**Six-axis industrial robot arm, 10 kg**

**Who needs it**
- We supply machine builders and cell integrators. They need a floor-standing arm to load machines and carry tools, bolted into cells that they design themselves.
- We expect to sell 1,000 a year.

**Performance**
- Payload 10 kg, with its centre up to 100 mm ahead of the tool face and 100 mm off that face's axis.
- Reach 1,542 mm to the wrist centre.
- A full turn about the base, with no dead sector.
- At least 100°/s on each of the three main axes and 250°/s on each wrist axis.
- Return to a taught point within ±0.1 mm, from whichever side it is approached.

**Size and mass**
- Base within 850 × 650 mm on the floor.
- Mass at most 450 kg.

**What it must fit**
- Tool face to ISO 9409-1-40-4-M6.
- Existing floor plates: one bolt 316 mm ahead of the base axis, and two 35 mm guide sleeves 207 mm behind it, 512 mm apart.
- The customer's separate cabinet, which holds six drives for 230 V motors, a 24 V supply and an RS-485 line. Its cables arrive at the base.
- Compressed air and tool signals must be available on the upper arm.

**Safety and service**
- Every axis holds its load when power is cut. One axis at a time can be released by hand.
- A motor on an axis that carries weight can be replaced with the arm standing.
- Position is remembered for 12 months without power, and can be found again after repair.

**Environment**
- Machine shops at 5 to 40 °C, with dust and oil mist.

## Design

## What the load asks of each axis

The payload's centre can lie 200 mm ahead of the wrist centre and 100 mm aside, a lever of 224 mm. Axes 4 and 5 must therefore hold 10 × 9.81 × 0.224 = 22 N m, and axis 6 must hold 9.8 N m. Motor 6 drives through axis 5, and at worst the two moments add up there to 10 × 9.81 × 0.3 = 29 N m.

The lower arm is 710 mm long. The wrist centre lies 850 mm along and 125 mm above the elbow, or 859 mm from it. If the elbow opens 60° from square, the two links stand 21.6° apart, and the wrist centre is 1,542 mm from the shoulder.

| Axis | Static need, N m | Rated / peak, N m | Speed, °/s |
|---|---|---|---|
| 1 | none on a level floor | 330 / 800 | 115 |
| 2 | about 420 (estimate) | 690 / 1,100 | 115 |
| 3 | about 230 (estimate) | 690 / 1,100 | 115 |
| 4 | 22 | 36 / 90 | 280 |
| 5 | 29 | 34 / 60 | 300 |
| 6 | 9.8 | 15 / 30 | 300 |

The tilting moment on the base is estimated at up to 2,300 N m. The shortest tipping lever of the three floor points is 0.46 m, so the worst bolt takes 5 kN even without the robot's weight.

## Where the weight and the turning go

| Question | Taken | Rejected |
|---|---|---|
| Elbow drive | Gearbox at the shoulder, with crank and parallel rod | Motor at the elbow: its 7.6 kg alone adds 7.6 × 9.81 × 0.71 = 53 N m to axis 2, before gears and brake |
| Wrist motors | Behind the elbow, driving through long tubes | In the wrist: 2 × 1.35 kg × 9.81 × 0.85 = 23 N m more at the elbow, and a bulkier wrist |
| Base stop | A pin that tilts 13° each way | A fixed pin: 20 mm of pin and 24 mm of lug at radius 227 block 11° |
| Base cables | A flat spiral that bends | A straight twisted length: about 0.45 m is free, so 180° gives 400° a metre, and robot cables bear 360 |
| Main reduction | Own spur gears, which can be set again after wear | A bought hollow precision reducer: less play, but its housing and bore would dictate the shoulder |

The last choice costs repeatability, as the check shows.

## One gear train for three axes

Axes 1 to 3 share the stages 17:110, 17:67 and 17:103, of modules 1, 2 and 2.5. Together they give 154.5 to 1, so 3,000 rpm becomes 116°/s. The motor stands 286 mm to one side, which leaves a 54 mm bore through the output shaft for cables.

At 1,100 N m the output teeth carry 1,100 / 0.129 = 8.5 kN. Two 100 × 140 × 25 taper roller bearings, drawn up by a nut, take the tilting moment without end float.

The third shaft runs in eccentric cups. Turning them closes the output mesh to 0.02 mm of play and leaves the second mesh alone. The gears may then run 16 K warmer than the case: 150 mm × 11.5 × 10⁻⁶ × 16 = 0.028 mm of centre distance.

This is why the cases are iron. An aluminium case set at 20 °C would shrink about 0.026 mm more than the gears at 5 °C, and use up nearly all the play.

The motor slides onto a keyed pinion shaft that also carries the brake and resolver. These stay in place when the motor comes off. The 8 N m brake holds 8 × 154.5 = 1,236 N m at the joint.

## Rod and lower arm

The crank is 170 mm long. At peak torque and 60° from square, the rod carries 1,100 / (0.17 × cos 60°) = 12.9 kN. That is 42 MPa in a 30 × 30 × 3 tube. The 25 mm crank pin is loaded 23.5 mm from the iron and bends to about 200 MPa.

The lower arm is bolted to the axis 2 shaft. Its other cheek runs on a 120 mm ball bearing round the crank's hub. That bearing's support is clamped last, so the arm's own bore aligns it.

## Wrist driven from behind the elbow

Motors 5 and 6 turn with the hollow axis 4 shaft. Each drives a 14 × 8 mm tube, 677 mm long. Unsupported, it would whirl near 4,300 rpm, below the motor's 4,500. A steady at mid length raises that about fourfold.

Bevel and spur stages in the wrist give 63.5 to 1. Shims and eccentric sleeves set the meshes.

## Cables that bend

Under the base shaft, ten cables form a band about 69 mm high. It winds two turns between clamps at radii of 80 and 190 mm. The 80 mm radius is 8 diameters of the thickest cable, and the cables are bought for 7.5.

Six cables for the upper arm pass the hollow axis 2 shaft, climb the lower arm and cross the elbow in a bow. The flat leads of motors 5 and 6 lie in a second spiral behind them.

## Materials and processes at 1,000 a year

| Pieces | Material | Process and what it asks |
|---|---|---|
| Foot, plinth, gear cases and covers | Cast iron | Sand cast and milled; draft, cores, 2 to 3 mm of stock on main joint faces |
| Crank | Ductile iron | Sand cast, milled |
| Lower arm, arm housing, arm tube, wrist covers | Aluminium A356 | Sand cast, milled; all but the covers cored hollow |
| Wrist fork, tilt body | Aluminium 6061-T6 | Milled from block |
| Output wheels | 16MnCr5 | Forged, turned, hobbed, hardened, ground, honed |
| Pinions and most other gears | 16MnCr5 | Turned, hobbed, hardened, ground, honed |
| Tube shaft, elbow pivots, rod and tail pins | 42CrMo4 | Turned; the tube shaft also hobbed and ground |
| Rod | S355 | Sawn tube, milled eyes, welded; bearing seats cut afterwards |
| Hood | ABS | Injection moulded |
| Shoulder covers | ABS | Vacuum formed |
| Cable drums and liner | Acetal | Injection moulded |
| Boot, rim bands | NBR | Pressed in moulds |
| Bottom plate, plinth deck, harness bridge, small steel plates | S235 | Laser cut |

Flank honing after hardening needs a specialist gear shop. Bearings, seals, motors, brakes, resolvers, couplings, bevel and mitre gears and connectors are bought.

## Building it and getting back in

1. Press wheels and bearings onto the intermediate shafts. Lower the meshed set into its case as one, close the case, then set preload and play.
2. Build the base drive, then the plinth. Wind the cable spiral under them at mid-range and close the foot. Mount the axis 2 gearbox, then the lower arm with the crank inside it, then the axis 3 gearbox.
3. Hang the upper arm and pin the rod. Slide in the wrist motors with their tubes. The wrist goes on last, when its couplings plug together.
4. Plug in the cables, fit the covers and set the turn counts at the zero marks.

## Check against the brief

| Target | Verdict |
|---|---|
| 10 kg at the stated offset | Met statically on axes 3, 4 and 6. Axis 5 has only 5 N m to spare, from which the wrist's own weight has yet to be worked out and taken. Axis 2 to be tested: a less favourable estimate gives 770 N m, over rated and under peak, so motor heating decides. If the motor gets too hot, axis 2 needs a stronger one or a balancing spring |
| Reach 1,542 mm | Met |
| Full turn | Met, ±180°, with the stop less than 1° beyond. Close to −180° the cable band brushes a lined clip; wear to be tested |
| 100 and 250°/s | Met for each axis alone. Motor 6 also turns with axis 5, so their speeds may add up to only 425°/s. Motor 3 turns with axis 2 when the elbow's angle is kept, so those two may add up to only 116°/s. Whether both of a pair must reach the brief's speed at once is to be asked of the buyer |
| ±0.1 mm from either side | **Missed.** At full reach the axis 1 meshes lose 0.24 + 0.15 + 0.05 = 0.44 mm on reversal. One-sided approach to be tested. The output and second wheels of axis 1 must be split and sprung to take up their play, which leaves 0.05 mm; spring force, added friction and the strength of the narrower teeth have to be worked out. Axes 2 and 3 need such wheels too: when the lower or the upper arm is near vertical, no weight holds its gears to one side, and the wrist centre loses 0.44 × 710 / 1,542 = 0.20 mm or 0.44 × 859 / 1,542 = 0.25 mm. Axis 6 adds 4 arcmin of play, or 0.12 mm at 100 mm off its axis; axes 4 and 5 add about 2.5 and 2 arcmin, or 0.16 and 0.13 mm at 224 mm. Each alone is a miss, so their gears must be sprung or set closer before the whole arm is measured |
| Base 850 × 650 mm | Met, 742 × 588 mm |
| 450 kg | Met: 370 kg specified, about 396 by adding up the pieces |
| Tool face, floor plate | Floor plate met. Tool face: bolt circle, diameters and pin hole met; its centring recess is 4 mm deep, to be checked against the standard |
| Cabinet connection | To be tested with the cabinet |
| Air and tool signals | Met: four sockets in the upper arm's rear plate |
| Hold without power, hand release | Axes 2 and 3 met by calculation. Wrist brakes to be tested, and so are the release keys, which need 24 V. On the cabinet's supply alone they couldn't free someone pinned by the arm in a power cut, so a 24 V battery of 3.2 Ah comes with the robot, with its charger. It is wired in at the cabinet, and feeds the release line and the pendant's enabling switch when that supply fails. A 25 W brake draws 25 / 24 = 1.04 A, so even at half its charge the battery holds one open for 1.6 / 1.04 = 1.5 hours. Axis 2 or 3 sinks under its load once freed, so the arm must be held up before the key is pressed |
| Motor change with the arm standing | Axes 2 and 3: the oil is drained first. The brake stays, but its pinion is left on one small ball bearing, 35 mm from a tooth force of up to 770 / (154.5 × 0.0085) = 586 N. Until that is shown to hold, the arm must be propped; access to the screws with an angled key to be tested. Axes 4 to 6: their brakes come off with the motors, but all three axes cross at the wrist centre. A load straight below it has no lever and asks 10 × 9.81 × 0 = 0 N m, so this is met if the wrist is first left hanging there and propped against swinging; drawing out motors 5 and 6 to be tested |
| 12 months' memory | 2.4 Ah / 0.2 mA = 12,000 hours, or 16 months, by calculation; to be tested. Drilled marks restore zero |
| 5 to 40 °C, dust and oil mist | To be tested |

**Weak spots still open**
- The axis 1 brake and resolver are reached only with the robot lifted and its bottom plate off. Nobody may work under it on a hoist, so we supply a steel service stand that is bolted to its three feet. Three posts of 40 mm square bar, 600 mm high, copy the floor plate's bolt and sleeves. They stay within the feet's pads, so the bottom plate comes off between them. They are welded to a frame of 80 × 80 × 5 tube, 1.4 m square and centred under axis 1. The robot's weight holds it down with 370 × 9.81 × 0.7 = 2,540 N m, and the stretched arm takes at most 770 + 230 = 1,000 of that, whichever way it points. The rest bears a push of 770 N at a height of 2 m. Even 396 kg on one edge bends a single tube to only 77 MPa.
- Axes 4 to 6 have no hard stops, only the controller's limits. An overrun of axis 4 would tear the flat leads of motors 5 and 6, so it must get a stop.
- The lower arm strikes its buffers at a slant of about 27°, on their inner side first. Their life is to be tested.
- The base stop pin bends in a crash and is then changed. Whether it stops a loaded arm at full speed has to be worked out.
- Thick places in the lower arm and arm tube may hold shrinkage voids, so the first castings must be sectioned.

I have yet to design the sprung wheels and the stop of axis 4, and the model below lacks them. It also leaves out the release battery and service stand, which stand apart from the robot. I won't release the robot without all four.

design.py (build123d, millimetres) builds the pieces and their assembly, and ends with product, the parts list, where each made piece names the folder of its shop programs. Its other words: bodies: what moves as one, the first standing still; joins: how the copies of a body hold; joints: a tree, each at 0 in the pose drawn; stops: copies that meet at the end of a range; loops: pins that close a linkage; couples: gears, screws, belts and cables; cables: drawn only; order: each copy with the way it comes from, and how far; show: about six seconds of the product at work; stands: false if it is held, hung or bolted down; mounted: what a wall, door or bench holds; yearly: how many are made in a year; spec: the ratings, loads, sizes and flows of such a product; drives: what moves each axis; tools: tool points with their payload. Part 1 of 5:

FILE: design.py
"""Six-axis industrial robot with a parallel rod to the elbow: 10 kg payload, 1,542 mm reach."""
import math
from collections import namedtuple
from contextlib import contextmanager

from build123d import *


# Links
SHOULDER_Z, LOWER_ARM, ELBOW_OFFSET, FOREARM, FLANGE_REACH, CRANK = 750, 710, 125, 850, 100, 170
POSE = {1: 31.5, 2: 12.5, 3: -27.5, 4: 90, 5: 0, 6: 0}  # from the lower arm upright and the upper arm level
TRAVEL = {1: (-180, 180), 2: (-100, 110), 3: (-60, 60), 4: (-200, 200), 5: (-120, 120), 6: (-200, 200)}

# Shop sizes
DRAFT, STOCK, PRINT, LEAD_IN = 1.5, 3, 25, 0.5
EDGE_BREAK = 0.3  # cut edges are drawn square; the mill breaks those of large pieces by this, and small ones are tumbled
SEAT, PRESS, SLIP = 0.01, 0.03, 0.03  # on the shaft: k5 under a bearing, interference, clearance
RING_PLAY, WRIST_RING_PLAY = 0.02, 0.01  # the outer rings of the gear shafts slide in their seats: G7, and H6 in the wrist
DOWEL_OVER, DOWEL_UNDER = 0.012, 0.02  # a hardened dowel is m6, and the hole that keeps it P7
DOWEL, SMALL_DOWEL = (8, 20), (4, 10)
DIAMOND_UNDER, DIAMOND_LAND, DIAMOND_ANGLE = 0.01, 0.25, 30  # the second pin of a locating pair is g6 and relieved to lands of that share of its diameter
DIAMOND_SHANK = {4: 0.02, 8: 0.02, 12: DOWEL_OVER}  # its shank is that much over, by diameter: r6 and p6 for H7 holes, m6 for P7
SHIM, FLOAT = 0.5, 0.2  # shims are picked by measurement; a spur gear's shaft without one has end float
RELIEFS, RELIEF_DEPTH = {26: 22, 42: 36, 52: 45}, 1  # the recess under a bearing's inner ring and cage, by its seat's diameter
PITCH = {3: 0.5, 4: 0.7, 5: 0.8, 6: 1, 8: 1.25, 10: 1.5, 12: 1.75}
CLEARANCE = {3: 3.4, 4: 4.5, 5: 5.5, 6: 6.6, 8: 9, 10: 11, 12: 13.5}
STANDOFFS = {4: (7, 8, 10), 6: (10, 10, 14)}  # by thread: across the flats, stud, depth
KEYS = {4: (4, 2.5, 1.8), 5: (5, 3, 2.3), 8: (7, 4, 3.3)}  # DIN 6885 by width: height, depth in the shaft, depth in the hub
PRESSURE_ANGLE, BACKLASH = 20, 0.02  # each finished tooth is that much thinner; the hardened flanks are honed back to this where the maker grinds them
# The eccentric cups close the output mesh of a main axis by this, from 0.04 to 0.02 of play; the second mesh keeps its 0.04.
MESH_SET = 0.027  # 0.45 mm is lost at full reach, and the gears may run 16 K warmer than their case
WRIST_SET = 0.035  # shims and eccentrics close each spur mesh of axes 4 to 6 by this, to 0.015 of play; their aluminium housings open it when warm

# Gearbox of axes 1 to 3. Heights run inward from the face on the motor's side.
PINION = 17
FIRST, SECOND, OUTPUT = (1, 110), (2, 67), (2.5, 103)  # module and teeth of each wheel
MOTOR_OFFSET, TRAIN_BEND = 286, -9
GEAR_ROOM, BOLT_LINE, COVER_RIM = (137, 63), (156, 82), (170, 96)  # radii round the output and the motor
CASE_FLOOR, CASE_SPLIT, FOOT_SPLIT, COVER_FLOOR, COVER_TOP, COVER_PAD = 9, 46, 62, 77, 86, 94
SHAFT_D, SHAFT_BORE, SHAFT_IN, SHAFT_OUT, SHAFT_SCREW_R = 100, 54, -38, 126, 39
TAPER_D, TAPER_W, TAPER_IN, TAPER_OUT, TAPER_SHOULDER = 140, 25, 21, 77, 128
SLEEVE_D, SLEEVE_W, CLIP_W, CLIP_GROOVE, CLIP_SLOT = 120, 14.5, 3, 96.5, 3.15
CLIP_FLANK, PRELOAD_SEAT = TAPER_IN - TAPER_W - SLEEVE_W - SHIM - CLIP_W, TAPER_OUT + TAPER_W + SLEEVE_W  # the two faces that take the bearings' preload
PRELOAD_W, PRELOAD_PITCH, PRELOAD_RUN_OUT = 9, 1.5, 3
CUP_D, CUP_FLANGE, CUP_DEPTH, CUP_T, CUP_GROOVE = 62, 88, 20, 6, (15.4, 18.8)
CUP_THROW, CUP_SWING, CUP_SCREW_R, CUP_SCREW_WAYS = 1.5, 15, 38, (0, 85, -85)
HUB_IN, HUB_OUT, RING_FACE, RING_R, RING_SCREW_R = -20, 118, -12, 128, 100
JOURNAL_IN, JOURNAL_OUT = 15, 71  # shoulders of the intermediate shafts
FIRST_FACE, SECOND_FACE, OUTPUT_FACE, WEB = (28, 46), (51, 69), (22, 48), (31, 42)
MOTOR_FACE, MOTOR_FLANGE, MOTOR_PILOT, MOTOR_SCREW_R, MOTOR_NOSE = -6, 11, 80, 59, 20
FOOT_MOTOR_L, SHOULDER_MOTOR_L = 98, 138  # the rod passes the end of motor 3 when the arm bends over backward
BRAKE_D, BRAKE_L, BRAKE_SCREW_R, BRAKE_KEY, RESOLVER_SCREW_R = 105, 43, 45, 115, 27
BRAKE_FLANGE_T, BRAKE_PILOT, RESOLVER_PILOT, LEAK_WAY, KEEPER_R = 11, 40, 36, -42, 19.5
BRAKE_SEAT, PINION_CLIP = COVER_PAD + BRAKE_FLANGE_T, JOURNAL_OUT + 8
HEAD_SEAT, NUT_SEAT, FOOT_BOLT_SEAT = 7, 60, 36

# Foot
FOOT_R, FOOT_SHIFT, SOLE, SKIRT_TOP, EAR_TOP, DECK, PAD_TOP = 294, -8, 10, 155, 98, 190, 193
REAR_FEET, FRONT_FOOT, FRONT_FOOT_TOP = [(207, -256), (207, 256)], (-316, 0), 88
RAMP_AT, RAMP_SLOPE, RAMP_TOE = (308, 146, 100), 28, 15
PLATE_SIZE, PLATE_SCREWS, SOCKET_SIZE, SOCKET_SCREW = (160, 46, 4), (146, 32), (96, 26), 57
STOP_X, STOP_PIVOT, STOP_BAR, STOP_ENDS, STOP_TILT, STOP_SCREW = -227, 187, 20, (-60, 125), 13, 34
STOP_AXLE, STOP_TAIL, STOP_SLOT, FOOT_DRAIN = (12, 40), (19.5, -12), 21, (399, 179)
CLAMP_SIZE = (50, 98, 3)
BOOT_TIERS = [(0, 56, 104), (26, 46, 86), (42, 38, 70), (56, 32, 54)]  # height, depth, width
BOOT_TOP, BOOT_WALL = 70, 3
ZERO_SCREWS = [(-19, -199), (19, -199)]
BOTTOM_T, FOOT_CLIP = 1.5, (200, 0)
CLIPS = {"Cable clip": 22, "Signal clip": 15}  # the bundle that each holds
SPIRAL_RADII, SPIRAL_TURNS, SPIRAL_WAY = (80, 190), 2, 90  # the harness spiral: its two clamps, its turns at mid-range, and the way to both clamps there
SPIRAL_WALL, SPIRAL_SHIFT, SPIRAL_FLOOR, DRUM_STANDOFF = (75, 2, 80), 10, 3, 30  # the drum's wall: radius, thickness at the rim, height
SPIRAL_JAWS, SPIRAL_SLOT, SPIRAL_CLAMP_T, SPIRAL_FEET, WEAVE = (14, 36), 77, 8, (20, 30), 0.2

# Stand
CASE_Y, CASE_LEAN, CASE_R = 135, 21.7, 192
CORNER_R = 114
PLINTH_R, PLINTH_HALF, PLINTH_Z = 176, 150, (281, 316, 347, 405)
PLINTH_FLOOR, PLINTH_BLEND = 22, 8  # the floor takes the whole tilting moment to the hub
DRY_END_X, DRY_END_R = -32, 50  # the round end of a gear case's dry corner; beyond it the oil bath's wall stands solid on the tab
TAB_SCREWS, TAB_DOWELS, TAB_Z, TAB_W = (-108, -62, -22, 22, 62, 108), (-134, 134), 342, 36
SHELL_RIM, SHELL_KNEE, SHELL_FLAT, SHELL_TOP, SHELL_BOSS, SHELL_WALL = 48, 66, 109, 157, 192, 3
SHELL_SCREWS_HIGH, SHELL_SCREWS_LOW = [(-92, 95), (138, -80)], [(-184, -230), (0, -352)]
BAND, BAND_T = (42, 64), 4
BRIDGE_Z, BRIDGE_SCREW, BRIDGE_T, STANDOFF = 360, 142, 4, 60
SHELF_Z, SHELF_T, SHELF_SCREW_R, SHELF_SPREAD, BORE_BUSH = HUB_OUT + 20, 3, 75.5, 24, (48, 60, 16, 7)
DECK_SCREWS, GUARD, GUARD_AT, GUARD_SCREWS = [(-142, -60), (142, 60)], (30, 100, 3, 82), (-56, -98), [(18, 15), (18, 67)]
BUFFER_R, BUFFER_ANGLES, STOP_BLOCK_T = 108, (229, 321), 40
BUFFER_SIZE, STOP_DOWEL = (40, 30), (12, 28)
LUG_AT, LUG_TURN, LUG_SEAT, LUG_SIZE, LUG_SCREW, LUG_EYE = (185, 123), -15, -3, (66, 44, 18), 22, 22
CABLE_HOLE, BOARD_AT, BOARD_SIZE, BOARD_SCREWS, BOARD_SEAT = (-24, -310), (200, -182), (110, 64, 1.6), (100, 54), 16
BOARD_PLUGS = {"wrist": (-32, -22), 1: (-8, -22), 2: (12, -22), 3: (32, -22), "supply": (47, 0), "battery": (-47, 0), "keys": (-5, 22)}
BATTERY_AT, BATTERY_SCREW = (215, -255), 34
KEYPAD_AT, KEYPAD_SEAT, KEYPAD_HOLE = (BOARD_AT[0], BOARD_AT[1] + 16), SHELL_FLAT - 2.5, 20

# Lower arm, crank and rod
ROOT_R, ARM_TOP_R, ARM_WALL, ARM_GAP, ARM_NECK, FORK_GAP = 130, 44, 7, 54, 54, 30
ARM_WIDTHS = [(-200, 79), (140, 79), (547, 70), (608, ARM_NECK), (800, ARM_NECK)]  # height, half width
ARM_WINDOWS = [(280, 400, 15), (415, 485, 4)]  # from, to, reach past the middle
ARM_PADS = [(-18, 358), (-56, 210), (12, 210)]
ARM_FACE, ARM_LUG = CASE_Y + SHAFT_IN, 118
SUPPORT_SEAT, SUPPORT_T = (64, 80), 9
CLIP_FACE, CLIP_SCREWS, CLIP_STANDOFF = -98, [(-8, 340), (-8, 450)], 30
ARM_EARTH = [(-8, 388)]
ROD_Y, ROD_W, EYE_R, EYE_REACH = 31, 30, 32, 45
ROD_PIN, EYE_BORE, EYE_BEARING_W, ROD_SPACER, PIN_GRIP, PIN_THREAD = 25, 52, 23, 12, 32, 9
EYE_MOUTH, EYE_CLIP, EYE_CLIP_SLOT = 18.2, (46, 55, 2), 2.15  # groove and edge of DIN 472 52 x 2
TAIL_PIN, TAIL_HALF, TAIL_BOSS = 30, 68, 72
DAMPER_SIZE, DAMPER_FLOOR, DAMPER_AT, DAMPER_WAY = (48, 20, 15), 7, (-160, 0, 489), (-9, 0, 5)
REAR_DAMPER_AT = (52, -16, 561)  # the tail pin meets it 1 degree past the elbow's range
PIVOT_THREAD, PIVOT_PITCH, ELBOW_SEAT, EAR_GAP, EAR_FACE = 24, 1.5, 64, 57, 88
CAGE_ROOM, PIVOT_TOP = 4.5, EAR_FACE + 1  # a 32006 X asks 3 free before its small end

# Upper arm. Lengths run backward from axis 3.
NOSE_X, COLLAR_X, BULKHEAD_X, CONE_X, RING_X, TAIL_X = -294, -278, 12, (78, 120), 197, 208
BARREL_R, DRUM_R, HOOD_WALL, HOOD_TOP, HOOD_HALF = 75, 97, 4, 274, 66
HOOD_SCREWS, HOOD_SCREW_Z, HOOD_BEVEL = (-250, -165, -60, 46, 137), 133, (14, 12)
EAR_RIBS = [((-27, -24), (-140, 107)), ((-22, 30), (-70, 109)), ((8, 36), (-4, 109)), ((36, 6), (44, 109))]
ROLL_SEATS, ROLL_ENDS, ROLL_BORE, ROLL_SCREW_R = (-261, -15), (-300, 26), 82, 45.5
ROLL_BEARING, ROLL_TIGHT, ROLL_SLEEVE_D, ROLL_PILOT, ROLL_REAR_R = (SHAFT_D, 125, 13), 0.02, 110, 98, 45
ROLL_NUT_X = ROLL_SEATS[1] + ROLL_BEARING[2] + SLEEVE_W
ROLL_MODULE, ROLL_TEETH, ROLL_GEAR_X, ROLL_PAD, ROLL_CASE = 1.5, (76, 25, 18), -200, 191, (-224, -178)
IDLER_Z = ELBOW_OFFSET + ROLL_MODULE * (ROLL_TEETH[0] + ROLL_TEETH[1]) / 2 - WRIST_SET
IDLER_KEEPER, ROLL_CASE_TOP = [(0, IDLER_Z + 9)], ROLL_PAD + 72
ROLL_MOTOR_Z = IDLER_Z + ROLL_MODULE * (ROLL_TEETH[1] + ROLL_TEETH[2]) / 2 - WRIST_SET
ROLL_RING, ROLL_CASE_HALF = (40, 36, 5), 39
DRIVE_Y, MOTOR_PLATE_X, WRIST_MOTOR_L, DRIVE_PIN_X = 29, (22, 36), 120, 12
REAR_SOCKETS, REAR_SCREW_R = [(-54, 20), (-20, 36), (20, 36), (54, 20)], 88
TUBE_END_R, DRIVE_TUBE, DRIVE_SOCKET = 70, (14, 8), 9
MOTOR_PLATE_D, STEADY_T, MOTOR_END = 116.8, 3, MOTOR_PLATE_X[1] + WRIST_MOTOR_L
FLAT_LEAD, COIL_X, COIL_RADII, COIL_EXIT, COIL_TURNS = (18, 2.5), 169, (29.5, 75), 30, 3
COIL_POST_Y, COIL_POST_R, COIL_FLANGE, COIL_TIE_Y, DRUM_SLEEVE, MOULD_DRAFT = 21, 8.5, (157, 159.5), 9, (8, 6.3), 0.5
DRUM_SLEEVE_L = COIL_FLANGE[1] - MOTOR_END
LINER_FLOOR, LINER_WALL, LINER_POST_R, LINER_WEB, HARNESS_X = 180, 2, 66, 195, 187.5
LINER_BLEND, DRUM_BLEND, DRUM_WELL = LINER_WALL / 2, 1.2, (5.8, 0.5)  # root radii; a screw's well and its own root radius
LINER_PARTING = LINER_FLOOR - LINER_BLEND - 0.2  # the leads' window ends on it
BOX_AT, BOX_SIZE, BOX_SEAT, BOX_PLATE_T, BOX_SCREW = (-6, 117), (56, 36, 60), RING_X - 1, 3, 20
LEAD_PLUG, HARNESS_PLUG, PLUG_ENDS, LEAD_CLAMP_AT, LEAD_CLAMP = (35, 10), (48, 22), (-4, 6, 12), (45, 92), (16, 40, 8)
ELBOW_CLIP, ELBOW_CLIP_RISE, ELBOW_LUG = (12, 8, 22), 60, (14, 24, -10, 46)  # the clip's screw and slope; its lug's thickness, width and ends

# Wrist. Lengths run backward from the wrist centre, widths outward from its middle.
WRIST_R, WRIST_BACK, WRIST_FLANGE, WRIST_BOLTS = 62, 160, (149, 124), (124, 96)
TILT_R, TILT_HALF, TILT_NOSE, CHEEK, WRIST_COVER_END = 50, 24, 86, (25, 55), 135
WRIST_DOME = [(58, 0.01), (70, 0.3), (79, 0.68), (83, 1.1)]  # height, share of the way from rim to crown
WRIST_MODULE, WRIST_WHEEL, WRIST_MIDDLE, BEVEL, MITRE = 1, 90, 68, (1, 15, 45), (2.5, 17, 17)
MIDDLE_X = WRIST_MODULE * (WRIST_WHEEL + PINION) / 2 - WRIST_SET
CROSS_X = MIDDLE_X + WRIST_MODULE * (WRIST_MIDDLE + PINION) / 2 - WRIST_SET
ECCENTRIC_D, ECCENTRIC_ENDS, ECCENTRIC_THROW = 25, (1, 9), 0.2  # the sleeves round the 608 bearings, from the shaft's shoulder
TRUNNION_D, TRUNNION_SEAT, TRUNNION_PILOT, TRUNNION_SCREW_R = 60, (31, 41), 44.5, 26.25
WHEEL_FACE, MIDDLE_FACE, MIDDLE_SEAT, CROSS_SEAT, COVER_SEAT = (44, 54), (56, 66), 40, 19, 67
MITRE_ENDS, BEVEL_BACK, BEVEL_PIN, SPINDLE_SEATS = (13, 27), 50, 46, (37, 67)
COUPLING_X, COUPLING_D, COUPLING_L, COUPLING_HUB, COUPLING_JAWS, JAW_ANGLE = 171, 30, 35, 11, (12.5, 22.5), 36
HUB_BORES, HUB_SCREW, HUB_SCREW_SEAT = {"Pinion hub": 10, "Tube hub": DRIVE_TUBE[0]}, (11, 5), 3
MITRE_BORE, MITRE_KEY, MITRE_SHIM, MITRE_FACE, MITRE_D, MITRE_ROOM, END_CAP_D = 15, 21, 1, 10, 43, 41.5, 45
RETAINER_D, RETAINER_T, CENTRE_HUB = 104, 9, (47, 66)

TOP, SIDE, END = Plane.XY, Plane.XZ, Plane.YZ  # heights on SIDE run toward -y
CENTRE = [(0, 0)]


# ---------------------------------------------------------------- patterns and outlines
def polar(r, angle, about=(0, 0)):
    return about[0] + r * math.cos(math.radians(angle)), about[1] + r * math.sin(math.radians(angle))


def ring(r, count, start=0, about=(0, 0)):
    return [polar(r, start + 360 * k / count, about) for k in range(count)]


def grid(length, width, about=(0, 0)):
    return [(about[0] + i * length / 2, about[1] + j * width / 2) for i, j in ((-1, -1), (1, -1), (1, 1), (-1, 1))]


def bearing_of(a, b):
    return math.degrees(math.atan2(b[1] - a[1], b[0] - a[0]))


def disc(r, at=(0, 0)):
    """An outline is a list of circles (x, y, r), anticlockwise, with a band drawn tight round them."""
    return [(*at, r)]


def oblong(x0, x1, y0, y1, r):
    (x0, x1), (y0, y1) = sorted((x0, x1)), sorted((y0, y1))
    return [(x0 + r, y0 + r, r), (x1 - r, y0 + r, r), (x1 - r, y1 - r, r), (x0 + r, y1 - r, r)]


def panel(length, width, r, at=(0, 0)):
    return [(*p, r) for p in grid(length - 2 * r, width - 2 * r, at)]


def cornered(*corners):
    """The outline of a polygon whose corners (x, y, r) are rounded."""
    if sum(a[0] * b[1] - a[1] * b[0] for a, b in zip(corners, corners[1:] + corners[:1])) < 0:
        corners = corners[::-1]
    circles = []
    for k, (x, y, r) in enumerate(corners):
        back, on = ((Vector(c[:2]) - Vector(x, y)).normalized() for c in (corners[k - 1], corners[(k + 1) % len(corners)]))
        middle = Vector(x, y) + (back + on) * (r / abs(on.cross(back).Z))
        circles.append((middle.X, middle.Y, math.copysign(r, on.cross(back).Z)))
    return circles


def grown(circles, by):
    return [(x, y, r + by) for x, y, r in circles]


def teardrop(radii):
    return [(0, 0, radii[0]), (MOTOR_OFFSET, 0, radii[1])]


def tangents(circles):
    """For each circle, the angles at which the band meets it and leaves it."""
    leaves = [bearing_of(a, b) - math.degrees(math.acos((a[2] - b[2]) / math.dist(a[:2], b[:2]))) for a, b in zip(circles, circles[1:] + circles[:1])]
    return [(a, a + ((b - a) % 360 if c[2] > 0 else -((a - b) % 360))) for c, a, b in zip(circles, leaves[-1:] + leaves, leaves)]


def outline(circles):
    if len(circles) == 1:
        return Wire.make_circle(circles[0][2], Plane(origin=circles[0][:2]))
    arcs = [[polar(c[2], angle, c) for angle in (a, (a + b) / 2, b)] for c, (a, b) in zip(circles, tangents(circles))]
    return Wire([edge for arc, after in zip(arcs, arcs[1:] + arcs[:1]) for edge in (Edge.make_three_point_arc(*arc), Edge.make_line(arc[2], after[0]))])


# ---------------------------------------------------------------- bodies
def prism(plane, circles, start, end):
    return Solid.extrude(Face(plane.offset(start) * outline(circles)), plane.z_dir * (end - start))


def slab(plane, points, start, end):
    return Solid.extrude(Face(plane.offset(start) * Wire.make_polygon(points)), plane.z_dir * (end - start))


def lofted(plane, rows, edge=0, ruled=True):
    """A body through rows (height, outline); edge rounds the last one."""
    body = Solid.make_loft([plane.offset(height) * outline(circles) for height, circles in rows], ruled)
    if edge:
        body = body.fillet(edge, [e for e in body.edges() if abs(plane.to_local_coords(e @ 0.5).Z - rows[-1][0]) < 0.001])
    return body


def taper(height, angle=DRAFT):
    return abs(height) * math.tan(math.radians(angle))


def drafted(plane, circles, root, tip, edge=0, angle=DRAFT):
    """A boss with that outline at its tip, wider at its root."""
    return lofted(plane, [(root, grown(circles, taper(tip - root, angle))), (tip, circles)], edge)


def parted(plane, circles, low, high, parting=0):
    """A body with that outline at the parting, and draft both ways."""
    return lofted(plane, [(height, grown(circles, -taper(height - parting))) for height in (low, parting, high)])


def spun(points, plane=TOP):
    """The profile (radius, height) revolved about the plane's normal."""
    with BuildPart() as body:
        with BuildSketch(Plane(plane.origin, plane.x_dir, -plane.y_dir)):
            with BuildLine():
                Polyline(*points, close=True)
            make_face()
        revolve(axis=Axis(plane.origin, plane.z_dir))
    return body.part


def tube(outer, inner, start, end, plane=TOP):
    return spun([(inner / 2, start), (outer / 2, start), (outer / 2, end), (inner / 2, end)], plane)


def root_blend(r, radius):
    """The foot of a round post on z = 0, with that radius at its root."""
    return tube(2 * (r + radius), 0, -radius, radius) - Solid.make_torus(r + radius, radius, TOP.offset(radius))


def hexagon(flats, start, end):
    return slab(TOP, ring(flats / math.sqrt(3), 6), start, end)


def remove(*bodies):
    add(list(bodies), mode=Mode.SUBTRACT)


# ---------------------------------------------------------------- machined features
# Each acts on the piece in hand, from the height where the tool enters to the one where it ends, and is noted for its programs.
Feature = namedtuple("Feature", "kind plane where d start end more")
FEATURES = []


def note(kind, plane=TOP, where=(), d=0, start=0, end=0, **more):
    FEATURES.append(Feature(kind, plane, where, d, start, end, more))


def sink(plane, points, start, end, profile):
    way = math.copysign(1, end - start)
    cutter = spun([(r, start + way * depth) for r, depth in profile])
    remove(*[plane.location * Pos(*point) * cutter for point in points])


def drill(plane, points, d, start, end, kind="drill", jig=False):
    note(kind, plane, points, d, start, end, jig=jig)
    depth = abs(end - start)
    sink(plane, points, start, end, [(0, 0), (d / 2, 0), (d / 2, depth), (0, depth + taper(d / 2, 20))])


def stepped_hole(kind, plane, points, d, start, end, core, beyond, **more):
    note(kind, plane, points, d, start, end, core=core, beyond=beyond, **more)
    depth = abs(end - start)
    sink(plane, points, start, end, [(0, 0), (d / 2, 0), (d / 2, depth), (core / 2, depth), (core / 2, depth + beyond), (0, depth + beyond + taper(core / 2, 20))])


def tap(plane, points, d, start, end, pitch=None, jig=False):
    pitch = pitch or PITCH[d]
    stepped_hole("tap", plane, points, d, start, end, round(d - pitch, 1), 2 * pitch, pitch=pitch, jig=jig)


def ream(plane, points, d, start, end, beyond=1, jig=False):
    stepped_hole("ream", plane, points, d, start, end, round(d - 0.2, 1), beyond, jig=jig)


def counterbore(plane, points, d, start, end, cored=0):
    note("counterbore", plane, points, d, start, end, cored=cored)
    remove(*[prism(plane, disc(d / 2, point), start, end) for point in points])


def seat(plane, points, d, start, end, cored=0):
    """An H7 bore with a lead-in."""
    note("seat", plane, points, d, start, end, cored=cored)
    depth = abs(end - start)
    sink(plane, points, start, end, [(0, 0), (d / 2 + LEAD_IN, 0), (d / 2, LEAD_IN), (d / 2, depth), (0, depth)])


def blind_seat(plane, points, d, start, end, play=0):
    """A ball bearing's seat whose floor meets the outer ring only."""
    seat(plane, points, d + play, start, end)
    counterbore(plane, points, RELIEFS[d], end, end + math.copysign(RELIEF_DEPTH, end - start))


def groove(plane, points, d, start, end, bore):
    note("groove", plane, points, d, start, end, cored=bore)
    remove(*[prism(plane, disc(d / 2, point), start, end) for point in points])


def pocket(plane, outlines, start, end):
    note("pocket", plane, outlines, 0, start, end)
    remove(*[prism(plane, circles, start, end) for circles in outlines])


def face_off(plane, start, end):
    note("face", plane, (), 0, start, end)
    remove(prism(plane, disc(1000), 2 * start - end, end))


def contour(plane, circles, start, end):
    """Takes away all that lies outside the outline."""
    note("contour", plane, circles, 0, start, end)
    remove(prism(plane, disc(1000), start, end) - prism(plane, circles, start, end))


def stepped(start, steps, inward=1):
    """One side of a turned profile from steps (diameter, end), with a lead-in on each outer corner but a groove's."""
    points, radii, ends = [], [d / 2 for d, _ in steps], [start] + [z for _, z in steps]
    sunk = lambda k: 0 < k < len(steps) - 1 and min(inward * (radii[j] - radii[k]) for j in (k - 1, k + 1)) > 0
    for k, r in enumerate(radii):
        for other, z, way in ((k - 1, ends[k], 1), (k + 1, ends[k + 1], -1)):
            free = not 0 <= other < len(steps) or inward * (r - radii[other]) > LEAD_IN + 0.1 and not sunk(other)
            points += [(r - inward * LEAD_IN, z), (r, z + way * LEAD_IN)][::way] if r and free else [(r, z)]
    return points


def turned(start, outside, inside=None):
    inside = inside or [(0, outside[-1][1])]
    note("turned", start=start, end=outside[-1][1], outside=outside, inside=inside)
    add(spun(stepped(start, outside) + stepped(start, inside, -1)[::-1]))


def zero_mark(plane, points, start, end, d=3):
    """A drilled dot. The two across a joint face each other at its zero, where the turn count is set."""
    drill(plane, points, d, start, end, jig=True)


def radial(turn):
    return Plane(Rot(0, 0, turn) * END.location)


def keyseat(shaft, width, length, at, turns=(0,)):
    half = (length - width) / 2
    for turn in turns:
        pocket(radial(turn), [[(0, at - half, width / 2), (0, at + half, width / 2)]], shaft / 2 + 0.5, shaft / 2 - KEYS[width][1])


def keyway(bore, width, start, end):
    top = bore / 2 + KEYS[width][2]
    note("keyway", d=width, start=start, end=end, top=top)
    remove(slab(TOP, grid(top, width, (top / 2, 0)), start, end))


def half_tooth(module, count, r):
    """Half the angle that an involute tooth takes up at that radius."""
    involute, pressure = lambda a: math.tan(a) - a, math.radians(PRESSURE_ANGLE)
    base = module * count / 2 * math.cos(pressure)
    return math.degrees((math.pi / 2 - BACKLASH / module) / count + involute(pressure) - involute(math.acos(min(1, base / r))))


def tip_d(module, count):
    return module * (count + 2)


def teeth(module, count, start, end):
    """Cuts the gaps of a spur gear; a tooth stands on +x."""
    note("teeth", start=start, end=end, module=module, count=count)
    r = module * count / 2
    root, tip = r - 1.25 * module, r + 1.05 * module
    foot = max(r * math.cos(math.radians(PRESSURE_ANGLE)), root)
    left, right = ([polar(q, 180 / count + side * (180 / count - half_tooth(module, count, q))) for q in [root] + [foot + (tip - foot) * (k / 5) ** 1.5 for k in range(6)]] for side in (1, -1))
    with BuildSketch(TOP.offset(start)) as gap:
        with BuildLine():
            Spline(*left[1:])
            Spline(*right[1:])
            Polyline(left[-1], polar(tip + module, 180 / count), right[-1])
            Polyline(*([left[1], left[0], right[0], right[1]] if foot > root else [left[0], right[0]]))
        make_face()
    cutter = Solid.extrude(gap.sketch.face(), (0, 0, end - start))
    with PolarLocations(0, count):
        remove(cutter)


def sheet(circles, thickness, holes=(), windows=()):
    """A flat piece with round holes (diameter, points) and windows."""
    note("sheet", where=circles, end=thickness, holes=holes, windows=windows)
    extrude(Face(outline(circles)), thickness, dir=(0, 0, 1))
    remove(*[prism(TOP, cut, 0, thickness) for cut in [disc(d / 2, p) for d, points in holes for p in points] + list(windows)])


# ---------------------------------------------------------------- gearbox of axes 1 to 3
def centres(stage):
    return stage[0] * (stage[1] + PINION) / 2 - (MESH_SET if stage is OUTPUT else 0)


MOTOR_AT = (MOTOR_OFFSET, 0)
THIRD_AT = polar(centres(OUTPUT), TRAIN_BEND)
SPAN = math.dist(THIRD_AT, MOTOR_AT)
KNEE = math.degrees(math.acos((centres(SECOND) ** 2 + SPAN ** 2 - centres(FIRST) ** 2) / (2 * centres(SECOND) * SPAN)))
SECOND_AT = polar(centres(SECOND), bearing_of(THIRD_AT, MOTOR_AT) + KNEE, THIRD_AT)
CUP_WAY = bearing_of(THIRD_AT, SECOND_AT)  # turning the cups swings the third shaft about the second: only the output mesh changes, by 0.2 each way
CUP_AT = polar(-CUP_THROW, CUP_WAY, THIRD_AT)
CUP_SCREWS = [polar(CUP_SCREW_R, CUP_WAY + a, CUP_AT) for a in CUP_SCREW_WAYS]


def on_flank(along, side):
    return polar(along, -15 * side, polar(BOLT_LINE[0], 75 * side))


RIM_WAYS = [(polar(BOLT_LINE[0], a), a) for a in range(75, 286, 30)]  # each rim bolt, and the way out from it
RIM_WAYS += [(on_flank(along, s), 75 * s) for s in (1, -1) for along in (98, 196)] + [(polar(BOLT_LINE[1], a, MOTOR_AT), a) for a in (55, -55)]
RIM_BOLTS = [point for point, _ in RIM_WAYS]
RIM_DOWELS = [on_flank(49, 1), on_flank(240, -1)]
SHAFT_DOWELS = ring(SHAFT_SCREW_R, 2)
SHAFT_SCREWS = [p for k, p in enumerate(ring(SHAFT_SCREW_R, 12)) if k % 6]
MOTOR_BOX = 80  # the way that a shoulder motor's terminal box faces, between two screws
MOTOR_SCREWS, BRAKE_SCREWS = ring(MOTOR_SCREW_R, 4, MOTOR_BOX - 45, MOTOR_AT), ring(BRAKE_SCREW_R, 3, 0, MOTOR_AT)
PINION_KEEPERS = ring(KEEPER_R, 2, 90, MOTOR_AT)
SUMP_PLUG = [polar(69, -CASE_LEAN, MOTOR_AT)]  # the lowest point of a shoulder's bath
# The two cover plugs are its level and its filler. The oil stands 47 under the axis, 17 over the taper bearings' shoulders, so their lowest rollers run in it
FILL_PLUGS, COVER_PLUGS, MOTOR_LEAD = [(172, 66), (204, -52)], [(80, 87), (-108, -20)], polar(BOLT_LINE[1], -78, MOTOR_AT)
TRAIN = Plane(Rot(0, 0, CASE_LEAN - 90))  # the gear train in a shoulder's upright pieces
FOOT_TRAIN = Plane((0, 0, DECK + FOOT_SPLIT), (1, 0, 0), (0, 0, -1))
RING_SCREWS = ring(RING_SCREW_R, 8, 22.5)
STOP_BLOCK_SCREWS, FOOT_EARTH, UNDER_DECK = RING_SCREWS[5:7], [on_flank(147, -1)], FOOT_SPLIT + 29
STOP_BLOCK_DOWELS = [polar(110, a) for a in (259, 304)]
SHELF_SCREWS = [polar(SHELF_SCREW_R, s * SHELF_SPREAD - 90) for s in (1, -1)]
SADDLE_HALF, SADDLE_Y = SHELF_SCREWS[0]
LUG_SCREWS = ring(LUG_SCREW, 2, LUG_TURN, LUG_AT)


def pear(top=CASE_R, idle=CORNER_R, motor=CORNER_R):
    return [(0, 0, top), (*polar(MOTOR_OFFSET, -90 - CASE_LEAN), idle), (*polar(MOTOR_OFFSET, CASE_LEAN - 90), motor)]


def hub_core(plane, low, high):
    return drafted(plane, disc(TAPER_SHOULDER / 2 - 5), low, high)


def gear_room(plane, rim, floor, bays):
    """The oil bath, with bays of that depth between the bosses of the rim."""
    bosses = [drafted(plane, disc(r, at), floor, rim) for r, points in ((18, RIM_BOLTS), (10, RIM_DOWELS)) for at in points]
    remove(drafted(plane, grown(teardrop(GEAR_ROOM), bays), rim, floor, 4) - bosses)


def case_bosses(plane):
    """Hub and bearing bosses on the motor's side."""
    add(drafted(plane, disc(82), 2, HUB_IN - STOCK, angle=8))
    add(drafted(plane, disc(78), 2, TAPER_IN + 5, 2, 8))
    add(drafted(plane, disc(67, MOTOR_AT), 2, MOTOR_FACE - STOCK))
    add([drafted(plane, disc(11, at), 1, -1.5, angle=30) for at in FILL_PLUGS])
    add([drafted(plane, disc(9, at), 2, CASE_FLOOR + 4, angle=10) for at in MOTOR_SCREWS])
    for at, r, back in ((CUP_AT, 44, -7), (SECOND_AT, 30, -5)):
        add([drafted(plane, disc(r, at), 2, JOURNAL_IN - 1, angle=10), drafted(plane, disc(r, at), 1, back, 2, 10)])


def cup_seat(plane, start, face, end):
    counterbore(plane, [CUP_AT], CUP_FLANGE + 3, start, face)
    seat(plane, [CUP_AT], CUP_D, face, end)
    tap(plane, CUP_SCREWS, 5, face, face + math.copysign(12, end - face))


def case_seats(plane):
    face_off(plane, HUB_IN - STOCK, HUB_IN)
    counterbore(plane, CENTRE, TAPER_SHOULDER, HUB_IN, TAPER_IN + 6, cored=116)
    seat(plane, CENTRE, TAPER_D, HUB_IN, TAPER_IN, cored=TAPER_SHOULDER)
    counterbore(plane, [MOTOR_AT], 138, MOTOR_FACE - STOCK, MOTOR_FACE)
    seat(plane, [MOTOR_AT], MOTOR_PILOT, MOTOR_FACE, JOURNAL_IN)
    counterbore(plane, [MOTOR_AT], MOTOR_PILOT + 5.4, MOTOR_FACE, MOTOR_FACE + 1.5, cored=MOTOR_PILOT)
    tap(plane, MOTOR_SCREWS, 6, MOTOR_FACE, MOTOR_FACE + 10.5)
    counterbore(plane, FILL_PLUGS, 19, -1.5, 0.5)
    tap(plane, FILL_PLUGS, 12, 0.5, CASE_FLOOR + 4, 1.5)
    cup_seat(plane, RING_FACE - 2, JOURNAL_IN - CUP_DEPTH, JOURNAL_IN)
    blind_seat(plane, [SECOND_AT], 42, JOURNAL_IN - 1, JOURNAL_IN - 12, RING_PLAY)


def cover_bosses(plane, plugs=COVER_PLUGS):
    """Hub and bearing bosses on the brake's side."""
    rows = ((CENTRE[0], 76, 80, HUB_OUT + STOCK), (CUP_AT, 44, 44, COVER_PAD - 1), (SECOND_AT, 29, 29, COVER_PAD - 3), (MOTOR_AT, 52, 54, COVER_PAD + STOCK))
    bosses = [drafted(plane, disc(11, at), COVER_TOP - 1, COVER_TOP + 1.5, angle=30) for at in plugs]
    bosses += [drafted(plane, disc(29, MOTOR_AT), COVER_FLOOR, JOURNAL_OUT - 2, angle=10)]
    for at, inner, outer, top in rows:
        bosses += [drafted(plane, disc(inner, at), COVER_TOP - 3, JOURNAL_OUT + 1, angle=10), drafted(plane, disc(outer, at), COVER_TOP - 2, top, angle=10)]
    return bosses


def cover_seats(plane, plugs=COVER_PLUGS):
    counterbore(plane, CENTRE, 166, HUB_OUT + STOCK, HUB_OUT, cored=116)
    counterbore(plane, CENTRE, TAPER_SHOULDER, HUB_OUT, JOURNAL_OUT, cored=116)
    seat(plane, CENTRE, TAPER_D, HUB_OUT, TAPER_OUT, cored=TAPER_SHOULDER)
    counterbore(plane, [MOTOR_AT], BRAKE_D + 7, COVER_PAD + STOCK, COVER_PAD)
    seat(plane, [MOTOR_AT], BRAKE_PILOT, COVER_PAD, COVER_PAD - 2.5)
    seat(plane, [MOTOR_AT], 22, COVER_PAD - 2.5, JOURNAL_OUT + 6)
    tap(plane, BRAKE_SCREWS, 5, COVER_PAD, COVER_PAD - 13)
    counterbore(plane, plugs, 19, COVER_TOP + 1.5, COVER_TOP - 0.5)
    tap(plane, plugs, 12, COVER_TOP - 0.5, COVER_FLOOR - 4, 1.5)
    cup_seat(plane, COVER_PAD - 1, JOURNAL_OUT + CUP_DEPTH, JOURNAL_OUT)
    counterbore(plane, [MOTOR_AT], 64, JOURNAL_OUT - 2, JOURNAL_OUT)
    seat(plane, [MOTOR_AT], 28, JOURNAL_OUT, JOURNAL_OUT + 8)
    tap(plane, PINION_KEEPERS, 4, JOURNAL_OUT, JOURNAL_OUT + 10)
    blind_seat(plane, [SECOND_AT], 42, JOURNAL_OUT + 1, JOURNAL_OUT + 12 + FLOAT, RING_PLAY)


def output_forging():
    tip, stub, parting = tip_d(*OUTPUT) / 2, SHAFT_D / 2 + STOCK, sum(WEB) / 2

    def side(end, web, rim):
        return [(0, end), (stub, end), (stub + taper(end - web, 3.5), web), (108, web), (108 + taper(rim - web, 20), rim), (tip + 2, rim)]

    with BuildPart() as piece:
        add(spun(side(SHAFT_IN - STOCK, WEB[0], OUTPUT_FACE[0] - STOCK) + [(tip + 3.6, parting)] + side(SHAFT_OUT + STOCK, WEB[1], OUTPUT_FACE[1] + STOCK)[::-1]))
        fillet([e for e in piece.edges().filter_by(GeomType.CIRCLE) if abs(e.arc_center.Z - parting) > 1], 5)
    return piece.part


JOURNAL_ENDS = OUTPUT_FACE[0] - 0.5, OUTPUT_FACE[1] + 1


def make_output_wheel():
    (low, high), tip, journal = OUTPUT_FACE, tip_d(*OUTPUT) / 2, SHAFT_D + SEAT
    inner = stepped(SHAFT_IN, [(journal, CLIP_FLANK), (CLIP_GROOVE, CLIP_FLANK + CLIP_SLOT), (journal, low)])[:-2]
    outer = stepped(high, [(journal, PRELOAD_SEAT - PRELOAD_RUN_OUT), (SHAFT_D, SHAFT_OUT)])[2:]
    near, far = ([(journal / 2, end), (80, end), (80, face), (tip, face)] for end, face in zip(JOURNAL_ENDS, OUTPUT_FACE))
    with BuildPart() as piece:
        add(output_forging())
        add(spun(inner + near + far[::-1] + outer + stepped(SHAFT_IN, [(SHAFT_BORE, SHAFT_OUT)], -1)[::-1]), mode=Mode.INTERSECT)
        for end, middle in ((SHAFT_IN, WEB[1] + 2), (SHAFT_OUT, WEB[1])):
            drill(TOP, SHAFT_SCREWS, CLEARANCE[10], end, middle)
        ream(TOP, SHAFT_DOWELS, 8, SHAFT_IN, SHAFT_IN + 12)
        tap(TOP, SHAFT_DOWELS, 6, SHAFT_OUT, SHAFT_OUT - 12)  # for the spiral drum of axis 1
        teeth(*OUTPUT, *OUTPUT_FACE)
    return piece.part


def sleeve_body(d):
    """The lip seal runs on it, and it passes the preload to the bearing's inner ring."""
    with BuildPart() as piece:
        turned(0, [(d, SLEEVE_W)], [(SHAFT_D + 0.05, 6), (SHAFT_D + 4, 9.4), (SHAFT_D + 0.05, SLEEVE_W)])
    return piece.part


def make_seal_sleeve():
    return sleeve_body(SLEEVE_D)


def make_preload_nut():
    """Draws both bearings of a shaft up against the circlip at its other end; the tapers of a main axis to 8 kN. A set screw locks it."""
    with BuildPart() as piece:
        turned(0, [(SLEEVE_D, PRELOAD_W)], [(SHAFT_D - PRELOAD_PITCH, PRELOAD_W)])
        note("nut thread", d=SHAFT_D, start=PRELOAD_W, end=0, pitch=PRELOAD_PITCH)
        Hole(SHAFT_D / 2)
        drill(TOP, ring((SLEEVE_D + SHAFT_D) / 4, 4, 45), 5, PRELOAD_W, 3, jig=True)
        tap(END, [(0, PRELOAD_W / 2)], 4, SLEEVE_D / 2, SHAFT_D / 2 - 3, jig=True)
    return piece.part


def make_eccentric_cup():
    """Carries one bearing of the third shaft. Both cups are turned alike by their pin holes until the output mesh has 0.02 of play at its tightest, and clamped in their slots."""
    top, body = CUP_DEPTH + CUP_T, CUP_D - SEAT
    with BuildPart() as piece:
        turned(0, [(body, CUP_GROOVE[0]), (CUP_D - 4, CUP_GROOVE[1]), (body, CUP_DEPTH), (CUP_FLANGE, top)])
        blind_seat(TOP, [(CUP_THROW, 0)], 52, 0, 15 + FLOAT / 2, RING_PLAY)
        pocket(TOP, [[(*polar(CUP_SCREW_R + 0.65, a + s * CUP_SWING), 3.25) for s in (-1, 1)] for a in CUP_SCREW_WAYS], top, CUP_DEPTH - 0.5)
        drill(TOP, ring(18, 2), 5, top, top - 5)
    return piece.part


def make_brake_flange():
    """The brake's friction face and pilot. Oil that passes the gearbox's seal leaves by the groove under it, in front of a second seal."""
    rim = BRAKE_FLANGE_T + 10
    with BuildPart() as piece:
        turned(-2, [(BRAKE_PILOT - SLIP, 0), (BRAKE_D + 6, rim)], [(32, 3), (22, BRAKE_FLANGE_T), (BRAKE_D + SLIP, rim)])
        pocket(TOP, [[(*polar(r, LEAK_WAY), 3.5) for r in (13, 60)]], -2, 3)
        drill(TOP, ring(BRAKE_SCREW_R, 3), CLEARANCE[5], 0, BRAKE_FLANGE_T + 1)
    return piece.part


def make_third_pinion():
    with BuildPart() as piece:
        turned(JOURNAL_IN - 14, [(25 + SEAT, JOURNAL_IN), (31, OUTPUT_FACE[0] - 1), (tip_d(OUTPUT[0], PINION), SECOND_FACE[0] - 2), (35, SECOND_FACE[0]),
                                 (30 + PRESS, JOURNAL_OUT), (25 + SEAT, JOURNAL_OUT + 14)])
        keyseat(30, 8, 16, sum(SECOND_FACE) / 2)
        teeth(OUTPUT[0], PINION, OUTPUT_FACE[0] - 1, SECOND_FACE[0] - 2)
    return piece.part


def make_second_pinion():
    with BuildPart() as piece:
        turned(JOURNAL_IN - 11, [(20 + SEAT, JOURNAL_IN), (25 + PRESS, FIRST_FACE[1]), (28, SECOND_FACE[0] - 2), (tip_d(SECOND[0], PINION), SECOND_FACE[1]),
                                 (25, JOURNAL_OUT), (20 + SEAT, JOURNAL_OUT + 11)])
        keyseat(25, 8, 16, sum(FIRST_FACE) / 2)
        teeth(SECOND[0], PINION, SECOND_FACE[0] - 2, SECOND_FACE[1])
    return piece.part


def make_motor_pinion():
    """The motor's shaft slides over its keyed end. It carries the brake and the resolver, which stay when the motor is changed."""
    low, high = FIRST_FACE[0] + 4, FIRST_FACE[1] + 1
    with BuildPart() as piece:
        turned(0, [(12 - SLIP, MOTOR_NOSE), (14, low), (tip_d(FIRST[0], PINION), high), (14, JOURNAL_OUT), (12 + SEAT, PINION_CLIP), (11.5, PINION_CLIP + 1.1),
                   (12 + SEAT, BRAKE_SEAT - 0.5), (11, BRAKE_SEAT + BRAKE_L + 20)])
        keyseat(11, 4, 12, BRAKE_KEY)
        keyseat(12, 4, 16, MOTOR_NOSE / 2)
        teeth(FIRST[0], PINION, low, high)
    return piece.part


def keyed_wheel(module, count, face, bore, key, hub=None):
    with BuildPart() as piece:
        turned(face[0], [hub] * bool(hub) + [(tip_d(module, count), face[1])], [(bore, face[1])])
        keyway(bore, key, *face)
        teeth(module, count, hub[1] if hub else face[0], face[1])
    return piece.part

def make_first_wheel():
    return keyed_wheel(*FIRST, FIRST_FACE, 25, 8, hub=(46, FIRST_FACE[0] + 6))


def make_second_wheel():
    return keyed_wheel(*SECOND, SECOND_FACE, 30, 8)


# ---------------------------------------------------------------- foot
def ramp(side):
    """The sloping face of a connector plate."""
    x, y, z = RAMP_AT
    return Plane(Pos(x, side * y, z) * Rot(0, RAMP_SLOPE, 0) * Rot(0, 0, -side * RAMP_TOE))


def both_sides(*half):
    return cornered(*half, *[(x, -y, r) for x, y, r in half[::-1]])


def below_ramp(depth):
    return prism(ramp(1), disc(600), depth, -400)


def foot_skin():
    plan = [(FOOT_SHIFT, 0, FOOT_R), *[(*at, FOOT_R - abs(at[1])) for at in REAR_FEET]]
    with BuildPart() as body:
        add(lofted(TOP, [(SOLE, plan), (SKIRT_TOP - 4, grown(plan, -4)), (SKIRT_TOP + 1, grown(plan, -8)), (DECK - 1, [(0, 0, 192), (210, -104, 34), (210, 104, 34)])]))
        for s in (1, -1):
            notch = cornered((58, s * 400, 8), (58, s * 243, 16), (228, s * 197, 8), (228, s * 60, 8), (400, s * 60, 8), (400, s * 400, 8))
            remove(drafted(TOP, notch, DECK, EAR_TOP, 4))
        add(drafted(TOP, both_sides((150, 213, 6), (396, 147, 6)), SOLE, 146) & below_ramp(0))
        add(drafted(TOP, teardrop((187, 113)), SOLE, DECK + STOCK))
        add(drafted(TOP, panel(60, 108, 5, (STOP_X, 0)), SKIRT_TOP, PAD_TOP + STOCK))
        for s in (1, -1):
            add(drafted(TOP, oblong(-33, 33, s * 187.5, s * 211, 4), DECK - 20, PAD_TOP + STOCK))
            add(drafted(TOP, oblong(-334, -296, s * 20, s * 26, 2), 80, SKIRT_TOP) & slab(SIDE, [(-336, 80), (-336, 86), (-296, 152), (-290, 152), (-290, 80)], -40, 40))
        add(parted(TOP, oblong(-338, -294, -30, 30, 6), -STOCK, FRONT_FOOT_TOP, SOLE))
        for at in REAR_FEET:
            add([drafted(TOP, disc(36, at), SOLE, -STOCK), drafted(TOP, disc(30, at), EAR_TOP - 1, EAR_TOP + 7, angle=10)])
    return body.part


def foot_cores():
    """The hollow under the deck, and the gear room with the hub's bore, each with its print."""
    with BuildPart() as hollow:
        add(spun([(0, SOLE), (FOOT_R - 9, SOLE), (FOOT_R - 13, SKIRT_TOP - 7), (192, DECK - 12), (184, DECK - 30), (0, DECK - 30)], Plane((FOOT_SHIFT, 0, 0)))
            & drafted(TOP, oblong(-400, 44, -400, 400, 10), SOLE, DECK))
        add([drafted(TOP, oblong(0, 172, s * 150, s * 280, 12), SOLE, EAR_TOP - 10, 5) for s in (1, -1)])
        add(drafted(TOP, both_sides((20, 240, 8), (216, 187, 8)), SOLE, SKIRT_TOP + 2, 5))
        add(drafted(TOP, both_sides((160, 200, 6), (386, 139, 6)), SOLE, 136) & below_ramp(-10))
        for s in (1, -1):
            window = [(*tuple(ramp(s).from_local_coords((*at, -5)))[:2], 5) for at in grid(2 * SOCKET_SCREW + 8, SOCKET_SIZE[1] - 4)]
            add(drafted(TOP, window, 40, 140) & below_ramp(0))
        add([drafted(TOP, teardrop((176, 104)), SOLE, DECK - 29, 5), drafted(TOP, teardrop(COVER_RIM), SOLE, -PRINT)])
        add(drafted(FOOT_TRAIN, teardrop((140, 66)), COVER_PAD, COVER_TOP, angle=20))
        remove(*cover_bosses(FOOT_TRAIN), drafted(TOP, panel(58, 106, 4, (STOP_X, 0)), DECK, SKIRT_TOP - 6))
        remove(drafted(TOP, panel(STOP_SLOT + 18, 66, 14, (STOP_X, 0)), SKIRT_TOP, STOP_PIVOT + STOP_ENDS[0] - 4))
        remove(*[drafted(FOOT_TRAIN, disc(10, at), COVER_TOP - 2, COVER_PAD + 2, angle=10) for at in ring(BRIDGE_SCREW, 2, 90)])
    with BuildPart() as room:
        add(drafted(FOOT_TRAIN, teardrop(GEAR_ROOM), FOOT_SPLIT - STOCK, COVER_FLOOR, 4))
        add(drafted(TOP, grown(teardrop(GEAR_ROOM), -2), DECK + STOCK, DECK + PRINT))
        remove(*cover_bosses(FOOT_TRAIN))
        add(hub_core(FOOT_TRAIN, JOURNAL_OUT, HUB_OUT + STOCK))
    return [hollow.part, room.part]


BOTTOM_SCREWS = [(x, s * y) for x, y in (polar(FOOT_R - 4.5, 140, (FOOT_SHIFT, 0)), (60, FOOT_R - 6), (300, 172), (394, 70)) for s in (1, -1)]


def make_foot():
    stop_end = STOP_TAIL[0] / 2 * math.cos(math.radians(STOP_TILT)) - STOP_ENDS[0] * math.sin(math.radians(STOP_TILT))
    with BuildPart() as piece:
        add(foot_skin())
        for core in foot_cores():
            remove(core)
        pocket(TOP, [panel(70, 118, 11, (STOP_X, 0))] + [oblong(-40, 40, s * 182, s * 216, 11) for s in (1, -1)], PAD_TOP + STOCK + 0.5, PAD_TOP)
        pocket(TOP, [panel(54, 70, 11, FRONT_FOOT)] + [panel(76, 76, 30, at) for at in REAR_FEET], -STOCK, 0)
        cover_seats(FOOT_TRAIN)
        counterbore(FOOT_TRAIN, ring(BRIDGE_SCREW, 2, 90), 24, COVER_PAD + 2, COVER_PAD)
        tap(FOOT_TRAIN, ring(BRIDGE_SCREW, 2, 90), 6, COVER_PAD, COVER_PAD - 12)
        pocket(TOP, [teardrop((187.3, 114))], DECK + STOCK, DECK)
        tap(TOP, RIM_BOLTS, 10, DECK, DECK - 22)
        ream(FOOT_TRAIN, RIM_DOWELS, 8, FOOT_SPLIT, FOOT_SPLIT + 12, beyond=19)
        drill(FOOT_TRAIN, [MOTOR_LEAD], 12, FOOT_SPLIT, COVER_PAD)
        tap(FOOT_TRAIN, FOOT_EARTH, 6, UNDER_DECK, UNDER_DECK - 13)
        counterbore(TOP, REAR_FEET, 64, EAR_TOP + 7, EAR_TOP + 5)
        seat(TOP, REAR_FEET, 35, 0, EAR_TOP + 6, cored=25)
        drill(TOP, [FRONT_FOOT], 18, 0, FRONT_FOOT_TOP + 2)
        pocket(TOP, [[(STOP_X, s * (stop_end - STOP_SLOT / 2), STOP_SLOT / 2) for s in (1, -1)]], PAD_TOP, STOP_PIVOT + STOP_ENDS[0] - 5)
        pocket(TOP, [[(STOP_X + s * (STOP_AXLE[1] / 2 - 1.2), 0, STOP_AXLE[0] / 2 + 0.05) for s in (-1, 1)]], PAD_TOP, STOP_PIVOT - STOP_AXLE[0] / 2 - 0.05)
        tap(END, [(0, FOOT_DRAIN[1])], 12, FOOT_DRAIN[0] + 1, FOOT_DRAIN[0] - 12, 1.5, jig=True)
        drill(END, [(0, FOOT_DRAIN[1])], 8, FOOT_DRAIN[0] + 1, MOTOR_OFFSET + GEAR_ROOM[1] - 3, jig=True)
        tap(TOP, ring(STOP_SCREW, 2, 90, (STOP_X, 0)), 5, PAD_TOP, PAD_TOP - 11)
        tap(TOP, ZERO_SCREWS + [(0, -ZERO_SCREWS[0][1])], 6, PAD_TOP, PAD_TOP - 12)
        for s in (1, -1):
            tap(ramp(s), grid(*PLATE_SCREWS), 4, 0, -9, jig=True)
        tap(TOP, BOTTOM_SCREWS, 4, SOLE, SOLE + 9, jig=True)
    return piece.part


def make_bottom_plate():
    """Closes the foot between its three pads. The harness spiral slides on it, in cable grease."""
    front, rear = FOOT_SHIFT - FOOT_R, REAR_FEET[0][0] - 40
    edge = both_sides((front, FOOT_R, FOOT_R - 1), (rear, FOOT_R, 6), (rear, 212, 4), (398.5, 150.5, 6))
    with BuildPart() as piece:
        sheet(edge, BOTTOM_T, [(CLEARANCE[4], BOTTOM_SCREWS)], [panel(22, 66, 3, (front, 0))])
    return piece.part


def foot_cover_casting():
    with BuildPart() as piece:
        add(lofted(TOP, [(FOOT_SPLIT + STOCK, teardrop((184, 110))), (50, teardrop((183.5, 109.5))), (48, teardrop((179, 105))), (0, teardrop((163, 89)))], 5))
        add(drafted(TOP, disc(118), 2, RING_FACE, 3, 8))
        gear_room(TOP, FOOT_SPLIT + STOCK, CASE_FLOOR, 18)
        add(drafted(TOP, disc(12, MOTOR_LEAD), 15, FOOT_SPLIT + STOCK))
        add(drafted(TOP, disc(8, polar(BOLT_LINE[1] - 4, -78, MOTOR_AT)), 4, 16, angle=5))
        case_bosses(TOP)
        remove(hub_core(TOP, TAPER_IN + 6, HUB_IN - STOCK))
    return piece.part


def make_foot_cover():
    with BuildPart() as piece:
        add(foot_cover_casting())
        face_off(TOP, FOOT_SPLIT + STOCK, FOOT_SPLIT)
        case_seats(TOP)
        pocket(TOP, [[(*at, 13), (*polar(22, way, at), 13)] for at, way in RIM_WAYS], -0.5, FOOT_BOLT_SEAT)
        drill(TOP, RIM_BOLTS, CLEARANCE[10], FOOT_SPLIT, FOOT_BOLT_SEAT - 1)
        ream(TOP, RIM_DOWELS, 8, FOOT_SPLIT, FOOT_SPLIT - 13, beyond=50)
        drill(TOP, [MOTOR_LEAD], 12, FOOT_SPLIT, -1)
    return piece.part


def make_connector_plate():
    with BuildPart() as piece:
        sheet(panel(*PLATE_SIZE[:2], 10), PLATE_SIZE[2], [(CLEARANCE[4], grid(*PLATE_SCREWS))], [panel(SOCKET_SIZE[0] + 1, SOCKET_SIZE[1] + 1, 3)])
        tap(TOP, ring(SOCKET_SCREW, 2), 4, PLATE_SIZE[2], -2, jig=True)
    return piece.part


def make_stop_pin():
    """The plinth's lug tilts it aside, which gives axis 1 a full turn. It holds the drive's peak at 380 MPa; in a crash it bends, and is changed."""
    with BuildPart() as piece:
        with BuildSketch(TOP.offset(STOP_ENDS[0])):
            RectangleRounded(STOP_BAR, STOP_BAR, 1)
        extrude(amount=STOP_ENDS[1] - STOP_ENDS[0])
        contour(TOP, disc(STOP_TAIL[0] / 2), STOP_ENDS[0], STOP_TAIL[1])
        ream(END, CENTRE, STOP_AXLE[0] - DOWEL_UNDER, STOP_BAR / 2, -STOP_BAR / 2 - 2, jig=True)
    return piece.part


def make_clamp_plate():
    with BuildPart() as piece:
        sheet(panel(*CLAMP_SIZE[:2], 6), CLAMP_SIZE[2], [(CLEARANCE[5], ring(STOP_SCREW, 2, 90))], [panel(STOP_BAR + 0.6, STOP_BAR + 10, 1.5)])
    return piece.part


def boot_body(wall=0):
    tops = [tier[0] for tier in BOOT_TIERS[1:]] + [BOOT_TOP]
    with BuildPart() as body:
        for (_, depth, width), top in zip(BOOT_TIERS, tops):
            with BuildSketch():
                RectangleRounded(depth - 2 * wall, width - 2 * wall, 9 - wall)
            extrude(amount=top - wall)
            fillet(body.edges().group_by(Axis.Z)[-1], 3.8 - wall)
    return body.part


def make_boot():
    with BuildPart() as piece:
        add(boot_body())
        remove(boot_body(BOOT_WALL + 0.2))
        remove(prism(TOP, panel(STOP_BAR - 1, STOP_BAR - 1, 1), 0, BOOT_TOP))
    return piece.part


def make_zero_bracket():
    """Reaches up to the plinth's rim, where the zero of axis 1 is read."""
    with BuildPart() as piece:
        add(slab(END, grid(40, 84, (-191, PAD_TOP + 42)), -31, 31))
        contour(END, cornered((-209, PAD_TOP, 1), (-188, PAD_TOP, 1), (-188, 215, 12), (-171.5, 276, 1), (-183, 276, 2), (-209, 208, 4)), 31, -31)
        pocket(TOP, [oblong(s * 11, s * 45, -225, -190, 8.5) for s in (1, -1)], 260, PAD_TOP + 10)
        drill(TOP, ZERO_SCREWS, CLEARANCE[6], PAD_TOP + 10, PAD_TOP - 1)
        zero_mark(TOP, [(0, -PLINTH_R - 2)], 276, 274)
    return piece.part


# ---------------------------------------------------------------- stand
PLINTH_DRAINS = ring(90, 4, 45)


def plinth_casting():
    bottom, parting, step, top = PLINTH_Z
    with BuildPart() as piece:
        add(parted(TOP, disc(PLINTH_R), bottom, step, parting))
        add(drafted(TOP, panel(2 * PLINTH_HALF, 2 * CASE_Y + 5, 6), parting, top))
        remove(prism(END, cornered((-112, top + 20, 1), (-100, BRIDGE_Z + 2, 14), (100, BRIDGE_Z + 2, 14), (112, top + 20, 1)), -160, 160))
        add(parted(TOP, oblong(160, 228, -12, 12, 4), parting - 20, parting + 12, parting))
        remove(drafted(TOP, panel(2 * PLINTH_HALF - 36, 2 * CASE_Y - 52, 50), top, bottom + PLINTH_FLOOR, PLINTH_BLEND))
        add(drafted(TOP, disc(58), bottom + 5, parting - 2, 3, 15))
        fillet(piece.edges(Select.NEW), PLINTH_BLEND)
        remove(drafted(TOP, disc(SHAFT_BORE / 2), parting, bottom))
    return piece.part
